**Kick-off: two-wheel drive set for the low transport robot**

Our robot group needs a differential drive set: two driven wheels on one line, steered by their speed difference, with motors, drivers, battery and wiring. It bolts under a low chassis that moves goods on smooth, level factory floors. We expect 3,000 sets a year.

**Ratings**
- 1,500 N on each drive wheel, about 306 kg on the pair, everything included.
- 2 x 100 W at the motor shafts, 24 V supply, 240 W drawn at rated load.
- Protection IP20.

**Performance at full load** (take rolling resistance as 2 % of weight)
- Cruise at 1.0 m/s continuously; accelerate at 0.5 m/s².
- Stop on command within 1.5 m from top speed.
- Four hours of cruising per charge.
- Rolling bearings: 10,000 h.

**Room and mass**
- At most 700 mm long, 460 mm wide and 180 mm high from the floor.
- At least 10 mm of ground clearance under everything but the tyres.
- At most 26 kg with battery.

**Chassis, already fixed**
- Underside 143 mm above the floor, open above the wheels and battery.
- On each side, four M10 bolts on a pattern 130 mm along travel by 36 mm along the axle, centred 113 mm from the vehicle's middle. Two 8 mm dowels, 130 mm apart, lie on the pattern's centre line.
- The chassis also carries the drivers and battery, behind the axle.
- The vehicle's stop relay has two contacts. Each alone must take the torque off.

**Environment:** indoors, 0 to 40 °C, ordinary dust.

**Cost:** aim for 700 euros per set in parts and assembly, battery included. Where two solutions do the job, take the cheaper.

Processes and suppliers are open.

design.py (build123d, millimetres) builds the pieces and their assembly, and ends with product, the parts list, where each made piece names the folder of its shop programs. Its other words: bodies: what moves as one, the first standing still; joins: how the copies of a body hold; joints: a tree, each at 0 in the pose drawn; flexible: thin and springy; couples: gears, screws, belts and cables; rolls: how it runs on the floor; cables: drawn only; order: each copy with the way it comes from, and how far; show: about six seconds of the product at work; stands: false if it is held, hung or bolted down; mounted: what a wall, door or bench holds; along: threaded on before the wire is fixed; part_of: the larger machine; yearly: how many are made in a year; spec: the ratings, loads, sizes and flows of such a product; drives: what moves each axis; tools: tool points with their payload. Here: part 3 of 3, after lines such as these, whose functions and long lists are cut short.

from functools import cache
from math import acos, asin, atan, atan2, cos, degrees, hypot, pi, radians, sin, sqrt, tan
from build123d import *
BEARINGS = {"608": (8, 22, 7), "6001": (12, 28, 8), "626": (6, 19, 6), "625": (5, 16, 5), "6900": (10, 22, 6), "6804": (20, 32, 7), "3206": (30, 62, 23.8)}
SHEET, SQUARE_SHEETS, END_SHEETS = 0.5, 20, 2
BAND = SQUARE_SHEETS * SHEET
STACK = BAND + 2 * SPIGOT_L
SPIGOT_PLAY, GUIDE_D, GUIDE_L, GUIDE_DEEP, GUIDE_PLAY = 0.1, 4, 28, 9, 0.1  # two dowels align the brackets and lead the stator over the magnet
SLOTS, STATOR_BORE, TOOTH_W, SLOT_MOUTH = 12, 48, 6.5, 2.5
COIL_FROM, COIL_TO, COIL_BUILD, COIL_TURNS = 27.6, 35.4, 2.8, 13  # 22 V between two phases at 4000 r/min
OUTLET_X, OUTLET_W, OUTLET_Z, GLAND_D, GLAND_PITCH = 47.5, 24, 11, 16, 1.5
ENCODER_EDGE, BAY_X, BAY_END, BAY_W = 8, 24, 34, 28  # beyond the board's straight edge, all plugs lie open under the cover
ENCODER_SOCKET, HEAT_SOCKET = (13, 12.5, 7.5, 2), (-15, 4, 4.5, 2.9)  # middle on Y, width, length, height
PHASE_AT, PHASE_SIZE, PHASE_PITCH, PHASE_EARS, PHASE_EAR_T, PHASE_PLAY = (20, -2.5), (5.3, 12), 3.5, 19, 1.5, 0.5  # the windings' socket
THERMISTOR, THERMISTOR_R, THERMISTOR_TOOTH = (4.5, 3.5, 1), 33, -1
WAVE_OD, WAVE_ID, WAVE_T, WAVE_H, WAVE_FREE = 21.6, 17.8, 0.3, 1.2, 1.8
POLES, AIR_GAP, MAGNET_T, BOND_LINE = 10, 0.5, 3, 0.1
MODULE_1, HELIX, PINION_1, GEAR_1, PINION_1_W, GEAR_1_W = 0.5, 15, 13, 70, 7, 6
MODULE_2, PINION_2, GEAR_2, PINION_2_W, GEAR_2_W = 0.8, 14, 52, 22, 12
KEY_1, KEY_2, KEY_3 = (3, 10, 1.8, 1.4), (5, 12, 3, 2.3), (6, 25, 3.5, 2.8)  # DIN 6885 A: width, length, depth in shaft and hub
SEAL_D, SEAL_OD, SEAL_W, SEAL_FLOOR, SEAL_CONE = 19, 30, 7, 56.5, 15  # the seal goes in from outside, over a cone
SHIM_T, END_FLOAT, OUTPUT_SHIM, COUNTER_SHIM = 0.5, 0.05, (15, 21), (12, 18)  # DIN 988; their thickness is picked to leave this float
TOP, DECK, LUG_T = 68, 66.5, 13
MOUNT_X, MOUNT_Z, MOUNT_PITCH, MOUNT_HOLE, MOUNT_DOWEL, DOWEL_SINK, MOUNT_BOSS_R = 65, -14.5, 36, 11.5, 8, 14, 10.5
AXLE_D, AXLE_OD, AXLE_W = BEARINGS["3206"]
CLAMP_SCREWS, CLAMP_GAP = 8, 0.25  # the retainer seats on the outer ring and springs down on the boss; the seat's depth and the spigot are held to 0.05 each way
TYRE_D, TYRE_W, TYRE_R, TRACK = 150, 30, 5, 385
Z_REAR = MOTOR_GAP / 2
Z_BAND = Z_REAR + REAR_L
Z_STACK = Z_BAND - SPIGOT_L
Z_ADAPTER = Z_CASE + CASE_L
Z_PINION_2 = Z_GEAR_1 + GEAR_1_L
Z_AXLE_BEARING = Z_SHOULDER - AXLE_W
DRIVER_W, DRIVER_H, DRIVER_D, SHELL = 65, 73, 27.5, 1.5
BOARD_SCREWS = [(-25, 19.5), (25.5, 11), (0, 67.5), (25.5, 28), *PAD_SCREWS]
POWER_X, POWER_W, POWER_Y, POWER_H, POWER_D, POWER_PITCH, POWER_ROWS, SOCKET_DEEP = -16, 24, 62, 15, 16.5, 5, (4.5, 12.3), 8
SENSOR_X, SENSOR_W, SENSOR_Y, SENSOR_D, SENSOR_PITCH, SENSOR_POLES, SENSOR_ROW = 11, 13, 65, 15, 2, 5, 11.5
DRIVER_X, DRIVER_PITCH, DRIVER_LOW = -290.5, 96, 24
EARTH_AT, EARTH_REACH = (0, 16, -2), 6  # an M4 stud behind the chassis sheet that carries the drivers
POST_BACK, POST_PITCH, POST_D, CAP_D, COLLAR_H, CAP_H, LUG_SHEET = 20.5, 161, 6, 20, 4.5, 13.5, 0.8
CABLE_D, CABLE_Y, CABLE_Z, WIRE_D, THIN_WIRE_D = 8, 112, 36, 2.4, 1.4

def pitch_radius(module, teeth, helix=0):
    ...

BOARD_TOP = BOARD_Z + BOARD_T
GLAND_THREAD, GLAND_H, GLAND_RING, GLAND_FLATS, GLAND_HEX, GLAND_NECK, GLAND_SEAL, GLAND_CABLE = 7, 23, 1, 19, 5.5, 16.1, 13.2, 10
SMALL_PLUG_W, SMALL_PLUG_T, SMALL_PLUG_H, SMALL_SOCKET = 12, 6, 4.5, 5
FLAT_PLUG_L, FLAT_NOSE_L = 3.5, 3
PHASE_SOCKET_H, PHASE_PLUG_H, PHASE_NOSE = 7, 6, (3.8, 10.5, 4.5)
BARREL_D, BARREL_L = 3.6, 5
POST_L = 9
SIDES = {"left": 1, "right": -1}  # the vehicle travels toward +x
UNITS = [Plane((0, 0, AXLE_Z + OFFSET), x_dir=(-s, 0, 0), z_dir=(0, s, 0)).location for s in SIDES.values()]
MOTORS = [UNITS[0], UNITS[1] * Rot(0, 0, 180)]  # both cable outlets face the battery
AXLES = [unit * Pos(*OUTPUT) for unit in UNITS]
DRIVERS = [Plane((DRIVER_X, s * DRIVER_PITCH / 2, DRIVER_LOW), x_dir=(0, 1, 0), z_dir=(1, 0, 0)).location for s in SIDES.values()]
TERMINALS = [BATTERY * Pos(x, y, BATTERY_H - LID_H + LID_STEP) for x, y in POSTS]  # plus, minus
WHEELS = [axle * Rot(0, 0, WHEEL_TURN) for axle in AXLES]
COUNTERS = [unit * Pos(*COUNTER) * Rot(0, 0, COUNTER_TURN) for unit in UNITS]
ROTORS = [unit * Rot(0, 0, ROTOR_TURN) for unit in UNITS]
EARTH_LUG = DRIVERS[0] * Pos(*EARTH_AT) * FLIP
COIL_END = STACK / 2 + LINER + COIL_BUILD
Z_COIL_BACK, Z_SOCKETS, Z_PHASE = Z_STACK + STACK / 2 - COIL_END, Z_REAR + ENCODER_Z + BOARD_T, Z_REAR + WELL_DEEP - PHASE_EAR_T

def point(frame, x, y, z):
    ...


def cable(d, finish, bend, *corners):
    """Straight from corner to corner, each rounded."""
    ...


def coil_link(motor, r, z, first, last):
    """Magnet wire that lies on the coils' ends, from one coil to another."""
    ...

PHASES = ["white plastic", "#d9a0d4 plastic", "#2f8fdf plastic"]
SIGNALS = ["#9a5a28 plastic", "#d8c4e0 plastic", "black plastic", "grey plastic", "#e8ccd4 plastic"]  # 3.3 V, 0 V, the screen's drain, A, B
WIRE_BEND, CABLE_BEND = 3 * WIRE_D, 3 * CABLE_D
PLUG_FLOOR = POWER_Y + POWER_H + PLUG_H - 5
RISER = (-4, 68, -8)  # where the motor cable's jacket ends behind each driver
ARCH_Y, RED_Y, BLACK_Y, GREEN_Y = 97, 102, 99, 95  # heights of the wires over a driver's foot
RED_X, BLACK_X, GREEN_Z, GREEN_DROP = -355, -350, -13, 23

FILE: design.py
def motor_wiring(side, motor, driver):
    outlet, middle = Z_REAR + OUTLET_Z, Z_STACK + STACK / 2
    mouth, top = OUTLET_X - GLAND_THREAD, point(driver, *RISER)
    bend = point(motor, OUTLET_X + GLAND_H + CABLE_BEND, 0, outlet)
    wires = [cable(CABLE_D, "black rubber", CABLE_BEND, point(motor, mouth + 3, 0, outlet), bend, (bend.X, side * CABLE_Y, CABLE_Z), (top.X, side * CABLE_Y, CABLE_Z), (top.X, top.Y, CABLE_Z), top)]
    for k, colour in enumerate(PHASES):
        x, z = POWER_X + (k - 1) * POWER_PITCH, BOARD_TOP + POWER_ROWS[1]
        start = (RISER[0] + (k - 1) * WIRE_D, RISER[2] - 0.8)
        corners = [(start[0], RISER[1], start[1]), (start[0], ARCH_Y, start[1]), (x + 4, ARCH_Y, z + 1), (x, ARCH_Y - 11, z), (x, PLUG_FLOOR, z)]
        wires.append(cable(WIRE_D, colour, WIRE_BEND, *[point(driver, *c) for c in corners]))
    for k, colour in enumerate(SIGNALS):
        x, z = SENSOR_X + (k - 2) * SENSOR_PITCH, BOARD_TOP + SENSOR_ROW
        start = (RISER[0] + (k - 2) * THIN_WIRE_D, RISER[2] + 1.2 + 1.4 * (k == 2))
        corners = [(start[0], RISER[1], start[1]), (start[0], ARCH_Y + k / 2, start[1]), (x, ARCH_Y + k / 2, z), (x, DRIVER_H + SMALL_PLUG_H - 3, z)]
        wires.append(cable(THIN_WIRE_D, colour, 14, *[point(driver, *c) for c in corners]))
    # Inside the motor: the cores come through the gland with their contacts crimped on, which then click into the plugs
    def lead(d, colour, *corners):
        wires.append(cable(d, colour, 3 * d, *[point(motor, *c) for c in corners]))

    def polar(r, a, z):
        return r * cos(radians(a)), r * sin(radians(a)), z

    plug_z, socket_z = Z_PHASE - PHASE_PLUG_H / 2, Z_PHASE + PHASE_SOCKET_H - 1
    for k, colour, tooth, r in zip((-1, 0, 1), PHASES, (-4, 6, 5), (34, 35.5, 33.5)):
        y, way, end = PHASE_AT[1] + k * PHASE_PITCH, 1 if tooth > 0 else -1, tooth * 360 // SLOTS
        lead(WIRE_D, colour, (mouth + 3, k * WIRE_D, outlet - 0.8), (mouth - 3, k * WIRE_D, outlet - 0.8), (BAY_X + 2, y, plug_z), (PHASE_AT[0], y, plug_z))
        # the windings' sleeved ends run half way round the bracket, with slack to lift their socket out
        loop = [polar(r, a, socket_z + 0.5) for a in range(30 * way, end, 30 * way)]
        lead(THIN_WIRE_D, colour, (PHASE_AT[0] + PHASE_SIZE[0] / 2, y, socket_z), (r - 4, y, socket_z + 0.5), *loop, polar(r - 1, end, Z_COIL_BACK - THIN_WIRE_D / 2))
    for k, colour in enumerate(SIGNALS[:2] + SIGNALS[3:]):
        y, end, z = (k - 1.5) * THIN_WIRE_D, ENCODER_SOCKET[0] + (k - 1.5) * SENSOR_PITCH, Z_SOCKETS + ENCODER_SOCKET[3] / 2
        lead(THIN_WIRE_D, colour, (mouth + 3, y, outlet + 1.3), (mouth - 2 + k / 2, y, outlet + 1.3), (BAY_END, y + 8, outlet), (BAY_X + 2.5, y + 9, z), (PHASE_AT[0] + 1 - k, end, z), (ENCODER_EDGE + FLAT_PLUG_L, end, z))
    for k in (-1, 1):
        y, z, a = HEAT_SOCKET[0] + k / 2, Z_SOCKETS + HEAT_SOCKET[3] / 2, THERMISTOR_TOOTH * 360 / SLOTS + k
        lead(0.7, "black plastic", polar(THERMISTOR_R - THERMISTOR[0] / 2, a, Z_COIL_BACK - THERMISTOR[2] / 2), (BAY_X + 2, y + 4, socket_z), (BAY_X + 2, y + 4, plug_z - 0.5), (PHASE_AT[0] - 1, y, plug_z - 0.5),
             (ENCODER_EDGE + FLAT_PLUG_L + 2, y, z), (ENCODER_EDGE + FLAT_PLUG_L, y, z))
    front, back = middle + COIL_END + 0.5, middle - COIL_END - 0.5
    wires += [coil_link(motor, COIL_TO - 1, front, k, k + 1) for k in range(0, SLOTS, 2)]  # from the outlet on, the teeth are U+ U- V- V+ W+ W- U- U+ V+ V- W- W+
    wires += [coil_link(motor, COIL_FROM + 1 + 1.5 * k, front, *ends) for k, ends in enumerate([(7, 12), (9, 14), (11, 16)])]
    wires += [coil_link(motor, COIL_FROM + 1, back, *ends) for ends in [(10, 13), (13, 15)]]  # star point
    return wires


def supply_wiring(k, driver):
    wires, z = [], BOARD_TOP + POWER_ROWS[0]
    for terminal, colour, pole, height, along in ((TERMINALS[0], "#e02a1e plastic", 1, RED_Y, RED_X), (TERMINALS[1], "black plastic", 0, BLACK_Y, BLACK_X)):
        start = point(terminal, CAP_D / 2 + 1, (k - 0.5) * WIRE_D, COLLAR_H + BARREL_D / 2)
        end, level_z = point(driver, POWER_X + pole * POWER_PITCH, PLUG_FLOOR, z), DRIVER_LOW + height
        x = along + (k - 0.5) * WIRE_D
        aside = 7 if end.Y > start.Y else -7
        wires.append(cable(WIRE_D, colour, WIRE_BEND, start, (x, start.Y, start.Z), (x, start.Y + aside, level_z), *([(x, end.Y, level_z)] if abs(end.Y - start.Y) > 25 else [(x + 10, end.Y, level_z)]), (end.X, end.Y, level_z), end))
    end, lug = point(driver, POWER_X - POWER_PITCH, PLUG_FLOOR, z), point(EARTH_LUG, EARTH_REACH + 1, (0.5 - k) * WIRE_D, BARREL_D / 2)
    x, y, high = DRIVER_X + GREEN_Z, GREEN_DROP - k * WIRE_D, DRIVER_LOW + GREEN_Y
    across = [(x, end.Y, high), (x, y, high)] if k else [(x, y, high)]
    wires.append(cable(WIRE_D, "#2faa45 plastic", WIRE_BEND, end, (end.X, end.Y, high), *across, (x, y, lug.Z), (lug.X, lug.Y - 8, lug.Z), lug))
    return wires


# ======================================================================== lists
def copies(name, k, count=1):
    """The copies of a piece in unit k: 0 is the left, 1 the right."""
    return [f"{name}-{k * count + n + 1}" for n in range(count)]


def rings(name, k):
    return [f"{name} outer ring-{k + 1}", f"{name} inner ring-{k + 1}"]


def stack(k):
    ends = copies("End lamination", k, 2 * END_SHEETS)
    return [*ends[:END_SHEETS], *copies("Stator lamination", k, SQUARE_SHEETS), *ends[END_SHEETS:]]


def unit_bodies(name, k):
    def of(*pieces):
        return [f"{piece}-{k + 1}" for piece in pieces]
    return {
        f"{name} wheel": of("Hub", "Tyre", "Output flange", "Axle circlip", "Bearing 3206 inner ring", "Output shaft", "Output gear", "Output gear key", "Flange key", "Bearing 6804 inner ring", "Bearing 6900 inner ring")
        + copies("Wheel screw", k, 6),
        f"{name} countershaft": of("Countershaft", "First gear", "First gear key", "Bearing 625 inner ring", "Bearing 626 inner ring"),
        f"{name} rotor": of("Rotor shaft", "Rotor core", "Rotor magnet", "Magnet holder", "Sensor magnet", "Bearing 6001 inner ring", "Bearing 608 inner ring"),
    }


def unit_joins(k):
    pairs = [("Tyre", "Hub", "overmould"), ("Adapter label", "Adapter housing", "glue"), ("Encoder socket", "Encoder board", "solder"), ("Thermistor socket", "Encoder board", "solder"),
             ("Encoder cover", "Rear bracket", "glue"),  # by transfer tape; it peels off for a change of the board
             ("Output gear", "Output shaft", "press"), ("First gear", "Countershaft", "press"), ("Rotor core", "Rotor shaft", "press"),
             ("Rotor magnet", "Rotor core", "glue"),  # by a heat-curing silicone adhesive, in a centring fixture
             ("Magnet holder", "Rotor shaft", "glue"), ("Sensor magnet", "Magnet holder", "glue"),
             ("Bearing 6804 inner ring", "Output shaft", "press"), ("Bearing 6900 inner ring", "Output shaft", "press"), ("Bearing 625 inner ring", "Countershaft", "press"),
             ("Bearing 626 inner ring", "Countershaft", "press"), ("Bearing 6001 inner ring", "Rotor shaft", "press"), ("Bearing 608 inner ring", "Rotor shaft", "press"),
             ("Bearing 3206 inner ring", "Output flange", "press"), ("Bearing 6001 outer ring", "Front bracket", "press"), ("Lip seal", "Gear case", "press"),
             ("Thermal pad", "Driver base", "glue"), ("Driver cover", "Driver base", "snap"), ("Driver label", "Driver cover", "glue"),
             ("Power header", "Driver board", "solder"), ("Sensor header", "Driver board", "solder"), ("Signal header", "Driver board", "solder"),
             # the plugs are held by their contacts and latches and pull out by hand
             ("Supply plug", "Power header", "press"), ("Motor plug", "Power header", "press"), ("Sensor plug", "Sensor header", "press"), ("Signal plug", "Signal header", "press"),
             ("Winding plug", "Winding socket", "press"), ("Encoder plug", "Encoder socket", "press"), ("Thermistor plug", "Thermistor socket", "press")]
    many = [("Dowel", 2, "Gear case", "press"), ("Stator dowel", 2, "Front bracket", "press"), ("Light pipe", 2, "Driver cover", "press"),
            ("Torque-off link", 3, "Signal plug", "press")]  # gripped by the plug's spring clamps
    sheets, insulators = stack(k), copies("Insulator", k, 2)
    return [*[[f"{a}-{k + 1}", f"{b}-{k + 1}", how] for a, b, how in pairs], *[[a, f"{b}-{k + 1}", how] for name, count, b, how in many for a in copies(name, k, count)],
            *[[a, b, "glue"] for a, b in zip(sheets, sheets[1:])],  # bonding varnish
            [insulators[0], sheets[0], "glue"], [insulators[1], sheets[-1], "glue"],  # by the varnish that the wound stator is dipped in
            [f"Winding thermistor-{k + 1}", copies("Coil", k, SLOTS)[THERMISTOR_TOOTH], "glue"],
            *[[coil, insulators[0], "tie"] for coil in copies("Coil", k, SLOTS)]]  # wound round the tooth and both insulators


def unit_order(name, k):
    out, inner, up, ahead = [0, SIDES[name], 0], [0, -SIDES[name], 0], [0, 0, 1], [1, 0, 0]

    def put(what, way=None, travel=0, count=1, **more):
        names = what if isinstance(what, list) else [f"@{name} {what[1:]}"] if what[0] == "@" else copies(what, k, count)
        return {"put": names, **({"from": way, "travel": travel} if way else {}), **more}

    def group(what, *steps):
        return {"group": f"{name} {what}", "steps": list(steps)}

    sheets, insulators = stack(k), copies("Insulator", k, 2)
    counter_key = [round(v, 4) for v in point(COUNTERS[k], 1, 0, 0) - COUNTERS[k].position]
    beside = [round(v, 4) for v in (COUNTERS[k].position - WHEELS[k].position).normalized()]
    into_bay = [[-FLAT_NOSE_L - 0.7, 0, 0], [0, -15 * SIDES[name], 0]]
    lead = 2 * pi * pitch_radius(MODULE_1, PINION_1, HELIX) / tan(radians(HELIX))
    return [
        group("stator", put(sheets[:1]), *[put([sheet], out, 5) for sheet in sheets[1:]], put(insulators[:1], inner, 12), put(insulators[1:], out, 12), put("Coil", count=SLOTS, in_place="wound"),
              put("Winding thermistor", inner, 8)),
        group("rotor", put("Rotor shaft"), put("Rotor core", inner, 30), put("Rotor magnet", inner, 30), put(rings("Bearing 608", k), inner, 15),
              put("Magnet holder", inner, 10), put("Sensor magnet", inner, 8)),
        group("encoder", put("Encoder board"), put("Encoder socket", out, 8), put("Thermistor socket", out, 8)),
        group("motor", put("Front bracket"), put("Stator dowel", inner, 15, 2), put(rings("Bearing 6001", k), inner, 20), put("Circlip", inner, 12), put("@rotor", inner, 45), put("@stator", inner, 40),
              put("Wave washer", inner, 12), put("Rear bracket", inner, 25), put("Tie screw", inner, 50, 4),
              put("Winding socket", inner, 20), put("Socket screw", inner, 20, 2), put("@encoder", inner, 15), put("Encoder screw", inner, 15, 2),
              put([f"Cable gland {part}-{k + 1}" for part in ("body", "seal", "nut")], [-1, 0, 0], 15),
              put("Thermistor plug", path=into_bay), put("Encoder plug", path=into_bay), put("Winding plug", inner, 15),
              put("Encoder cover", inner, 8), put("O-ring", out, 25)),  # the finished motor is turned slowly on its own field, and the encoder stores its zero
        group("output", put("Output shaft"), put("Output gear key", up, 15), put("Output gear", inner, 50), put(rings("Bearing 6900", k), inner, 12), put(rings("Bearing 6804", k), out, 60)),
        group("counter", put("Countershaft"), put("First gear key", counter_key, 10), put("First gear", inner, 30), put(rings("Bearing 626", k), inner, 12), put(rings("Bearing 625", k), out, 12)),
        group("train", put("@output"), put("@counter", beside, 30)),  # the gears overlap the bearings, so both shafts go in together, in mesh
        group("plate", put("Bearing plate"), put("Output shim", out, 12), put("Countershaft shim", out, 12)),  # a dab of grease keeps the shims in
        group("gearmotor", put("Gear case"), put("Dowel", inner, 20, 2), put("@train", inner, 110), put("@plate", inner, 20), put("Plate screw", inner, 22, 3), put("Lip seal", out, 50),
              put("@motor", inner, 22, lead=round(lead, 2), at=list(UNITS[k].position)), put("Keeper screw", inner, 62, 2), put("Flange key", up, 50)),
        group("flange", put("Output flange"), put("Outer retainer", inner, 35), put(rings("Bearing 3206", k), inner, 32), put("Axle circlip", inner, 10)),
        group("wheel", put("Hub"), put("Tyre", out, 35)),  # the tyre is moulded on the hub, not pushed on
        group("unit", put("Adapter housing"), put("@flange", out, 45), put("Outer retainer screw", out, 25, CLAMP_SCREWS), put("Adapter label", out, 35),
              put("@gearmotor", inner, 95), put("Corner bolt", inner, 130, 4), put("@wheel", out, 15), put("Wheel screw", out, 35, 6)),
        group("board", put("Driver board"), put("Power header", ahead, 10), put("Sensor header", ahead, 10), put("Signal header", ahead, 10)),
        group("cover", put("Driver cover"), put("Light pipe", ahead, 25, 2), put("Driver label", ahead, 5)),
        group("driver", put("Driver base"), put("Thermal pad", ahead, 20), put("@board", ahead, 20), put("Board screw", ahead, 25, len(BOARD_SCREWS)), put("@cover", ahead, 30),
              put("Supply plug", up, 20), put("Motor plug", up, 20), put("Sensor plug", up, 20), put(copies("Signal plug", k) + copies("Signal levers", k, 2), ahead, 20), put("Torque-off link", ahead, 10, 3)),
        put("@unit", up, 160), put("@driver", up, 140),
    ]


def made(folder, material, finish, **more):
    return {"folder": folder, "material": material, "finish": finish, **more}


def thread(male, d, pitch, start, end):
    return [{"male": male, "d": d, "pitch": pitch, "from": [0, 0, start], "to": [0, 0, end]}]


CASTING, GEAR_STEEL, ELECTRICAL_STEEL = "aluminium A380", "case-hardening steel 16MnCr5", "electrical steel M400-50A"
AXLE_BEARING = {"bought": "double-row angular contact ball bearing 3206-2RS, 30 x 62 x 23.8, sealed and greased for life, C 30 kN, C0 20.4 kN", "material": "bearing steel", "finish": "ground steel"}
GLAND = "cable gland M16 x 1.5, cable 4.5 to 10 mm, nylon, IP68"
BATTERY_NAME = "sealed lead-acid battery pack 24 V 24 Ah with built-in fuse 20 A"
LOCKED = " with locking patch"
SIGNAL_PLUG = "push-in signal plug 2 x 12 poles, 3 mm pitch"
RED, BLACK = "#d81e1e plastic", "#2c2d2f plastic"
RATIO = GEAR_1 / PINION_1 * GEAR_2 / PINION_2
MOTOR_RATED, MOTOR_PEAK, MOTOR_TOP_RPM, EFFICIENCY, WHEEL_LOAD = 0.319, 0.70, 4000, 0.9, 1500
SET_KG = 23.6

product = {
    "name": "Two-wheel drive set, 2 x 100 W",
    "yearly": 3000,
    "part_of": "autonomous transport robot",
    "stands": False,
    "mounted": ["Adapter housing-1", "Adapter housing-2", "Driver base-1", "Driver base-2", "Battery case-1", "Earth terminal-1"],  # the vehicle's chassis carries these
    "pieces": {
        "Adapter housing": made("adapter_housing", "aluminium A356", "aluminium"),  # lost wax, as its 13 to 18 mm sections are too heavy for a pressure die
        "Gear case": made("gear_case", CASTING, "aluminium"),
        "Bearing plate": made("bearing_plate", CASTING, "aluminium"),
        "Front bracket": made("front_bracket", CASTING, "aluminium"),
        "Rear bracket": made("rear_bracket", CASTING, "aluminium"),
        "Driver base": made("driver_base", CASTING, "aluminium"),
        "Hub": made("hub", "aluminium 6061-T6", "aluminium"),
        "Tyre": made("tyre", "rubber PU", "#262727 rubber"),  # millable polyurethane rubber (AU), 90 Shore A, cured on the primed hub; it flattens 1.1 mm under 1500 N
        "Output flange": made("output_flange", "steel C45", "blackened steel"),
        "Outer retainer": made("outer_retainer", "aluminium 6061-T6", "aluminium"),
        "Output shaft": made("output_shaft", "steel C45", "ground steel"),
        "Output gear": made("output_gear", GEAR_STEEL, "steel"),
        "Countershaft": made("countershaft", GEAR_STEEL, "steel"),
        "First gear": made("first_gear", GEAR_STEEL, "steel"),
        "Rotor shaft": made("rotor_shaft", GEAR_STEEL, "steel"),
        "Rotor core": made("rotor_core", "free-cutting steel 11SMnPb30", "steel"),
        "Magnet holder": made("magnet_holder", "brass C360", "brass"),
        "Stator lamination": made("stator_lamination", ELECTRICAL_STEEL, "blackened steel"),
        "End lamination": made("end_lamination", ELECTRICAL_STEEL, "blackened steel"),
        "Insulator": made("insulator", "PBT-GF30 V0", "white plastic"),
        "Encoder board": made("encoder_board", "FR4", "green"),
        "Encoder cover": made("encoder_cover", "aluminium 5052-H32", "aluminium"),
        "Driver board": made("driver_board", "FR4", "green"),
        "Driver cover": made("driver_cover", "PC-ABS V0", "#1f2021 plastic"),
        "Thermal pad": made("thermal_pad", "silicone", "grey rubber"),
        "Driver label": made("driver_label", "PET", "#d2d4d4 plastic"),
        "Adapter label": made("adapter_label", "PET", "#b9bbbb plastic"),
        "Coil": {"bought": f"enamelled copper wire 1.0 mm, grade 2, {COIL_TURNS} turns", "material": "copper", "finish": "copper", "grams": 4.8},  # only the wire is bought; it is wound on the tooth

        "Rotor magnet": {"bought": f"neodymium ring magnet N38SH, radially oriented, {POLES} poles, 47 x 41 x 12", "material": "neodymium", "finish": "nickel", "grams": 37},
        "Sensor magnet": {"bought": "MAGNET 6x2.5"},  # magnetised across its diameter
        "Bearing 3206 outer ring": {**AXLE_BEARING, "grams": 195},
        "Bearing 3206 inner ring": {**AXLE_BEARING, "grams": 95},
        **{f"Bearing {name} {which} ring": {"bought": f"BEARING {name}"} for name in BEARINGS if name not in ("3206", "6001") for which in ("outer", "inner")},
        **{f"Bearing 6001 {which} ring": {"bought": "BEARING 6001", "clearance": "C3"} for which in ("outer", "inner")},  # both its rings are pressed
        "Axle circlip": {"bought": "shaft circlip DIN 471 30 x 1.5, groove 28.6 x 1.6", "material": "spring steel", "finish": "blackened spring steel", "grams": 3.3, "flexible": True},
        "Wave washer": {"bought": f"wave spring washer for bearing 608, {WAVE_OD} x {WAVE_ID} x {WAVE_T}, free height {WAVE_FREE}, 30 N at {WAVE_H}", "material": "spring steel", "finish": "bright steel", "grams": 0.28, "flexible": True},
        "Circlip": {"bought": "bore circlip DIN 472 28 x 1.2, groove 29.4 x 1.3", "material": "spring steel", "finish": "blackened spring steel", "grams": 1.8, "flexible": True},
        **{name: {"bought": f"shim ring {d} x {outside} x {SHIM_T}, steel, DIN 988", "material": "steel strip, cold rolled", "finish": "steel", "grams": grams}
           for name, (d, outside), grams in (("Output shim", OUTPUT_SHIM, 0.67), ("Countershaft shim", COUNTER_SHIM, 0.55))},
        "Lip seal": {"bought": f"rotary shaft seal {SEAL_D} x {SEAL_OD} x {SEAL_W}, type A, nbr", "material": "rubber", "finish": "black rubber", "grams": 5},
        "O-ring": {"bought": "ORING 80x1.5"},
        **{name: {"bought": f"parallel key DIN6885 A {key[0]} x {key[0]} x {key[1]}, steel C45", "material": "steel C45", "finish": "bright steel"}
           for name, key in (("First gear key", KEY_1), ("Output gear key", KEY_2), ("Flange key", KEY_3))},
        "Dowel": {"bought": "ISO2338 3x8"},
        "Stator dowel": {"bought": f"ISO2338 {GUIDE_D}x{GUIDE_L}"},
        "Corner bolt": {"bought": "ISO4762 M8x85" + LOCKED, "finish": "stainless steel"},
        "Wheel screw": {"bought": "ISO4762 M6x12" + LOCKED, "finish": "stainless steel"},
        "Keeper screw": {"bought": "ISO4762 M2.5x12" + LOCKED, "finish": "stainless steel"},
        "Outer retainer screw": {"bought": "ISO10642 M4x12" + LOCKED},
        "Plate screw": {"bought": "ISO10642 M3x10" + LOCKED},
        "Tie screw": {"bought": "ISO7045 M4x40" + LOCKED, "finish": "stainless steel"},
        "Encoder screw": {"bought": "ISO7045 M2.5x6" + LOCKED},
        "Socket screw": {"bought": "ISO7045 M2.5x6" + LOCKED},
        "Board screw": {"bought": "ISO7045 M2.5x6" + LOCKED},
        "Cable gland body": {"bought": GLAND, "material": "pa6", "finish": BLACK, "grams": 3.3, "threads": thread(True, GLAND_D, GLAND_PITCH, GLAND_RING, -GLAND_THREAD)},
        "Cable gland seal": {"bought": GLAND, "material": "rubber", "finish": "black", "grams": 1},
        "Cable gland nut": {"bought": GLAND, "material": "pa6", "finish": BLACK, "grams": 2.1},
        "Encoder socket": {"bought": "board connector Pico-Lock, 4 poles, 2 mm pitch, right angle", "material": "pa6", "finish": BLACK, "grams": 0.3},
        "Encoder plug": {"bought": "latching crimp plug Pico-Lock, 4 poles, 2 mm pitch, for wire to 1.5 mm", "material": "pa6", "finish": BLACK, "grams": 0.2},
        "Thermistor socket": {"bought": "board connector JST SH, 2 poles, right angle", "material": "pa6", "finish": "white plastic", "grams": 0.1},
        "Thermistor plug": {"bought": "crimp plug JST SH, 2 poles, for wire to 0.8 mm", "material": "pa6", "finish": "white plastic", "grams": 0.05},
        "Winding thermistor": {"bought": "NTC thermistor 10k, insulated, to 200 C, with leads", "material": "epoxy", "finish": "black plastic", "grams": 0.05},
        "Winding socket": {"bought": "keyed panel socket 3 poles, 3.5 mm pitch, 15 A", "material": "pa6", "finish": BLACK, "grams": 1.2},
        "Winding plug": {"bought": "keyed crimp plug 3 poles, 3.5 mm pitch, 15 A, right angle", "material": "pa6", "finish": BLACK, "grams": 1.2},
        "Power header": {"bought": "board connector 2 x 3 poles, 5 mm pitch, right angle, 15 A", "material": "pa6", "finish": BLACK, "grams": 7},
        "Supply plug": {"bought": "keyed plug 3 poles, 5 mm pitch, 15 A, key A", "material": "pa6", "finish": BLACK, "grams": 3},
        "Motor plug": {"bought": "keyed plug 3 poles, 5 mm pitch, 15 A, key B", "material": "pa6", "finish": BLACK, "grams": 3},
        "Sensor header": {"bought": "board connector 5 poles, 2 mm pitch, right angle", "material": "pa6", "finish": BLACK, "grams": 2},
        "Sensor plug": {"bought": "latching plug 5 poles, 2 mm pitch", "material": "pa6", "finish": BLACK, "grams": 1},
        "Signal header": {"bought": "board connector 2 x 12 poles, 3 mm pitch, upright", "material": "pa6", "finish": BLACK, "grams": 4},
        "Signal plug": {"bought": SIGNAL_PLUG, "material": "pa6", "finish": BLACK, "grams": 9},
        "Signal levers": {"bought": SIGNAL_PLUG, "material": "pa6", "finish": "#d9651f plastic", "grams": 0.4},
        "Torque-off link": {"bought": "insulated jumper link, 2 poles", "material": "copper", "finish": "#2440b0 plastic", "grams": 0.2},
        "Light pipe": {"bought": "press-in light pipe 2.2 x 19.5", "material": "PC", "finish": "white plastic", "grams": 0.08},
        "Earth terminal": {"bought": "crimp ring terminal M4, 2.5-6 mm2", "material": "copper", "finish": "tin", "grams": 0.6},
        "Battery case": {"bought": BATTERY_NAME, "material": "ABS", "finish": "#c3c4b8 plastic", "grams": 14200},
        "Battery lid": {"bought": BATTERY_NAME, "material": "ABS", "finish": "#4a45c4 plastic", "grams": 760},
        **{f"{pole} post": {"bought": BATTERY_NAME, "material": "brass", "finish": colour, "grams": 13, "threads": thread(True, POST_D, 1, COLLAR_H, COLLAR_H + POST_L)} for pole, colour in (("Plus", RED), ("Minus", BLACK))},
        **{f"{pole} terminal": {"bought": f"insulated crimp ring terminal M6, 2.5-6 mm2, {pole.lower()}", "material": "copper", "finish": colour, "grams": 1} for pole, colour in (("Plus", RED), ("Minus", BLACK))},
        **{f"{pole} cap": {"bought": f"insulated terminal nut M6, {pole.lower()}", "material": "brass", "finish": colour, "grams": 10, "threads": thread(False, POST_D, 1, 0, POST_L + 1)} for pole, colour in (("Plus", RED), ("Minus", BLACK))},
    },
    "bodies": {"frame": ["Adapter housing-1"], **unit_bodies("left", 0), **unit_bodies("right", 1)},
    "joins": [*unit_joins(0), *unit_joins(1),
              ["Battery lid-1", "Battery case-1", "glue"], ["Plus post-1", "Battery lid-1", "glue"], ["Minus post-1", "Battery lid-1", "glue"]],  # the battery comes sealed
    "joints": [{"name": f"{name} {shaft}", "type": "hinge", "on": "frame", "moves": f"{name} {shaft}", "at": list(point(frames[k], 0, 0, z)), "axis": [0, 1, 0]}
               for k, name in enumerate(SIDES) for shaft, frames, z in (("wheel", WHEELS, Z_AXLE_BEARING + AXLE_W / 2), ("countershaft", COUNTERS, Z_PINION_2), ("rotor", ROTORS, Z_BAND + BAND / 2))],
    "couples": [couple for k, name in enumerate(SIDES) for couple in (
        {"follows": f"{name} countershaft", "drive": f"{name} wheel", "ratio": -GEAR_2 / PINION_2, "between": [f"Countershaft-{k + 1}", f"Output gear-{k + 1}"]},
        {"follows": f"{name} rotor", "drive": f"{name} countershaft", "ratio": -GEAR_1 / PINION_1, "between": [f"Rotor shaft-{k + 1}", f"First gear-{k + 1}"]})],
    # Both wheels pull 153 N rated and 336 N peak; rolling a vehicle of 306 kg takes about 60 N, which leaves 0.3 and 0.9 m/s2.
    "drives": [{"joint": f"{name} wheel", "by": [stack(k)[len(stack(k)) // 2], f"Rotor core-{k + 1}"], "rated": round(MOTOR_RATED * RATIO * EFFICIENCY, 1), "peak": round(MOTOR_PEAK * RATIO * EFFICIENCY, 1),
                "speed": round(MOTOR_TOP_RPM / RATIO * 6), "brake": False} for k, name in enumerate(SIDES)],
    "tools": [{"on": f"Adapter housing-{k + 1}", "at": list(point(axle, 0, TOP, Z_ADAPTER + MOUNT_Z)), "payload_kg": round(WHEEL_LOAD / 9.81 - SET_KG / 2)} for k, axle in enumerate(AXLES)],
    "rolls": {"along": [1, 0, 0], "wheels": [[f"{name} wheel", f"Tyre-{k + 1}"] for k, name in enumerate(SIDES)]},
    # 24 V rail: battery (24 Ah, 20 A fuse) -> red and black 1.5 mm2 leads -> supply plug -> 15 A fuse on each driver board; 5 A rated, 10 A peak a driver.
    # The boards take 24 to 48 V (58 V on charge). Their links of 300 uF bear 7.5 A of ripple, against 3.2 A rated and 7.1 A peak. At 62 V a comparator shuts the bridge off;
    # the clamp diode holds 76 V at 10 A, under the capacitors' 80 V and the 100 V of MOSFETs and converter.
    # 12 V, 0.15 A (gate drivers, second converter) and 3.3 V, 0.2 A (controller, transceivers, encoder): converters on each driver board.
    # Each motor: its driver's bridge -> motor plug -> three 1.5 mm2 cores of the black cable -> gland -> winding plug and socket -> coils, in star; 5 A rated, 11 A peak.
    # Each encoder: sensor plug -> two twisted pairs in a screen of their own in the same cable (3.3 V and 0 V; RS-485 A and B, terminated at both ends) -> encoder plug.
    # The screen's drain is earthed at the driver. The encoder sends angle and winding temperature with a check sum.
    # Each winding thermistor: its two leads -> thermistor plug -> encoder board. A second thermistor lies between the MOSFETs. Either one trips the driver.
    # Stop: two torque-off channels on the signal plug cut the gate drivers' supply; the blue links bridge them until the vehicle's stop button takes their place.
    # Frame earth: green leads from both supply plugs to a stud of the chassis, to which driver bases and wheel units are bolted; the black cables are clipped to it.
    # There is no fan and no holding brake: these short motors are for level floors.
    "cables": [wire for k, side in enumerate(SIDES.values()) for wire in motor_wiring(side, MOTORS[k], DRIVERS[k]) + supply_wiring(k, DRIVERS[k])],
    "order": [*unit_order("left", 0), *unit_order("right", 1),
              {"put": ["Earth terminal-1"], "from": [-1, 0, 0], "travel": 15},
              {"put": ["Battery case-1", "Battery lid-1", "Plus post-1", "Minus post-1"], "from": [0, 0, 1], "travel": 160},
              {"put": ["Plus terminal-1", "Minus terminal-1"], "from": [0, 0, 1], "travel": 40}, {"put": ["Plus cap-1", "Minus cap-1"], "from": [0, 0, 1], "travel": 40}],
    "show": [{"move": {"roll": 480}, "seconds": 2}, {"move": {"roll": -240}, "seconds": 2.5}, {"move": {"roll": 0}, "seconds": 1.5}],
    "spec": {"grams": round(1000 * SET_KG), "volts": 24, "watts": 240, "ip": 20,  # 200 W at the motors' shafts
             "loads": [{"on": f"Tyre-{k + 1}", "newtons": WHEEL_LOAD, "way": [0, 0, 1], "at": [0, side * TRACK / 2, 0]} for k, side in enumerate(SIDES.values())]},
}
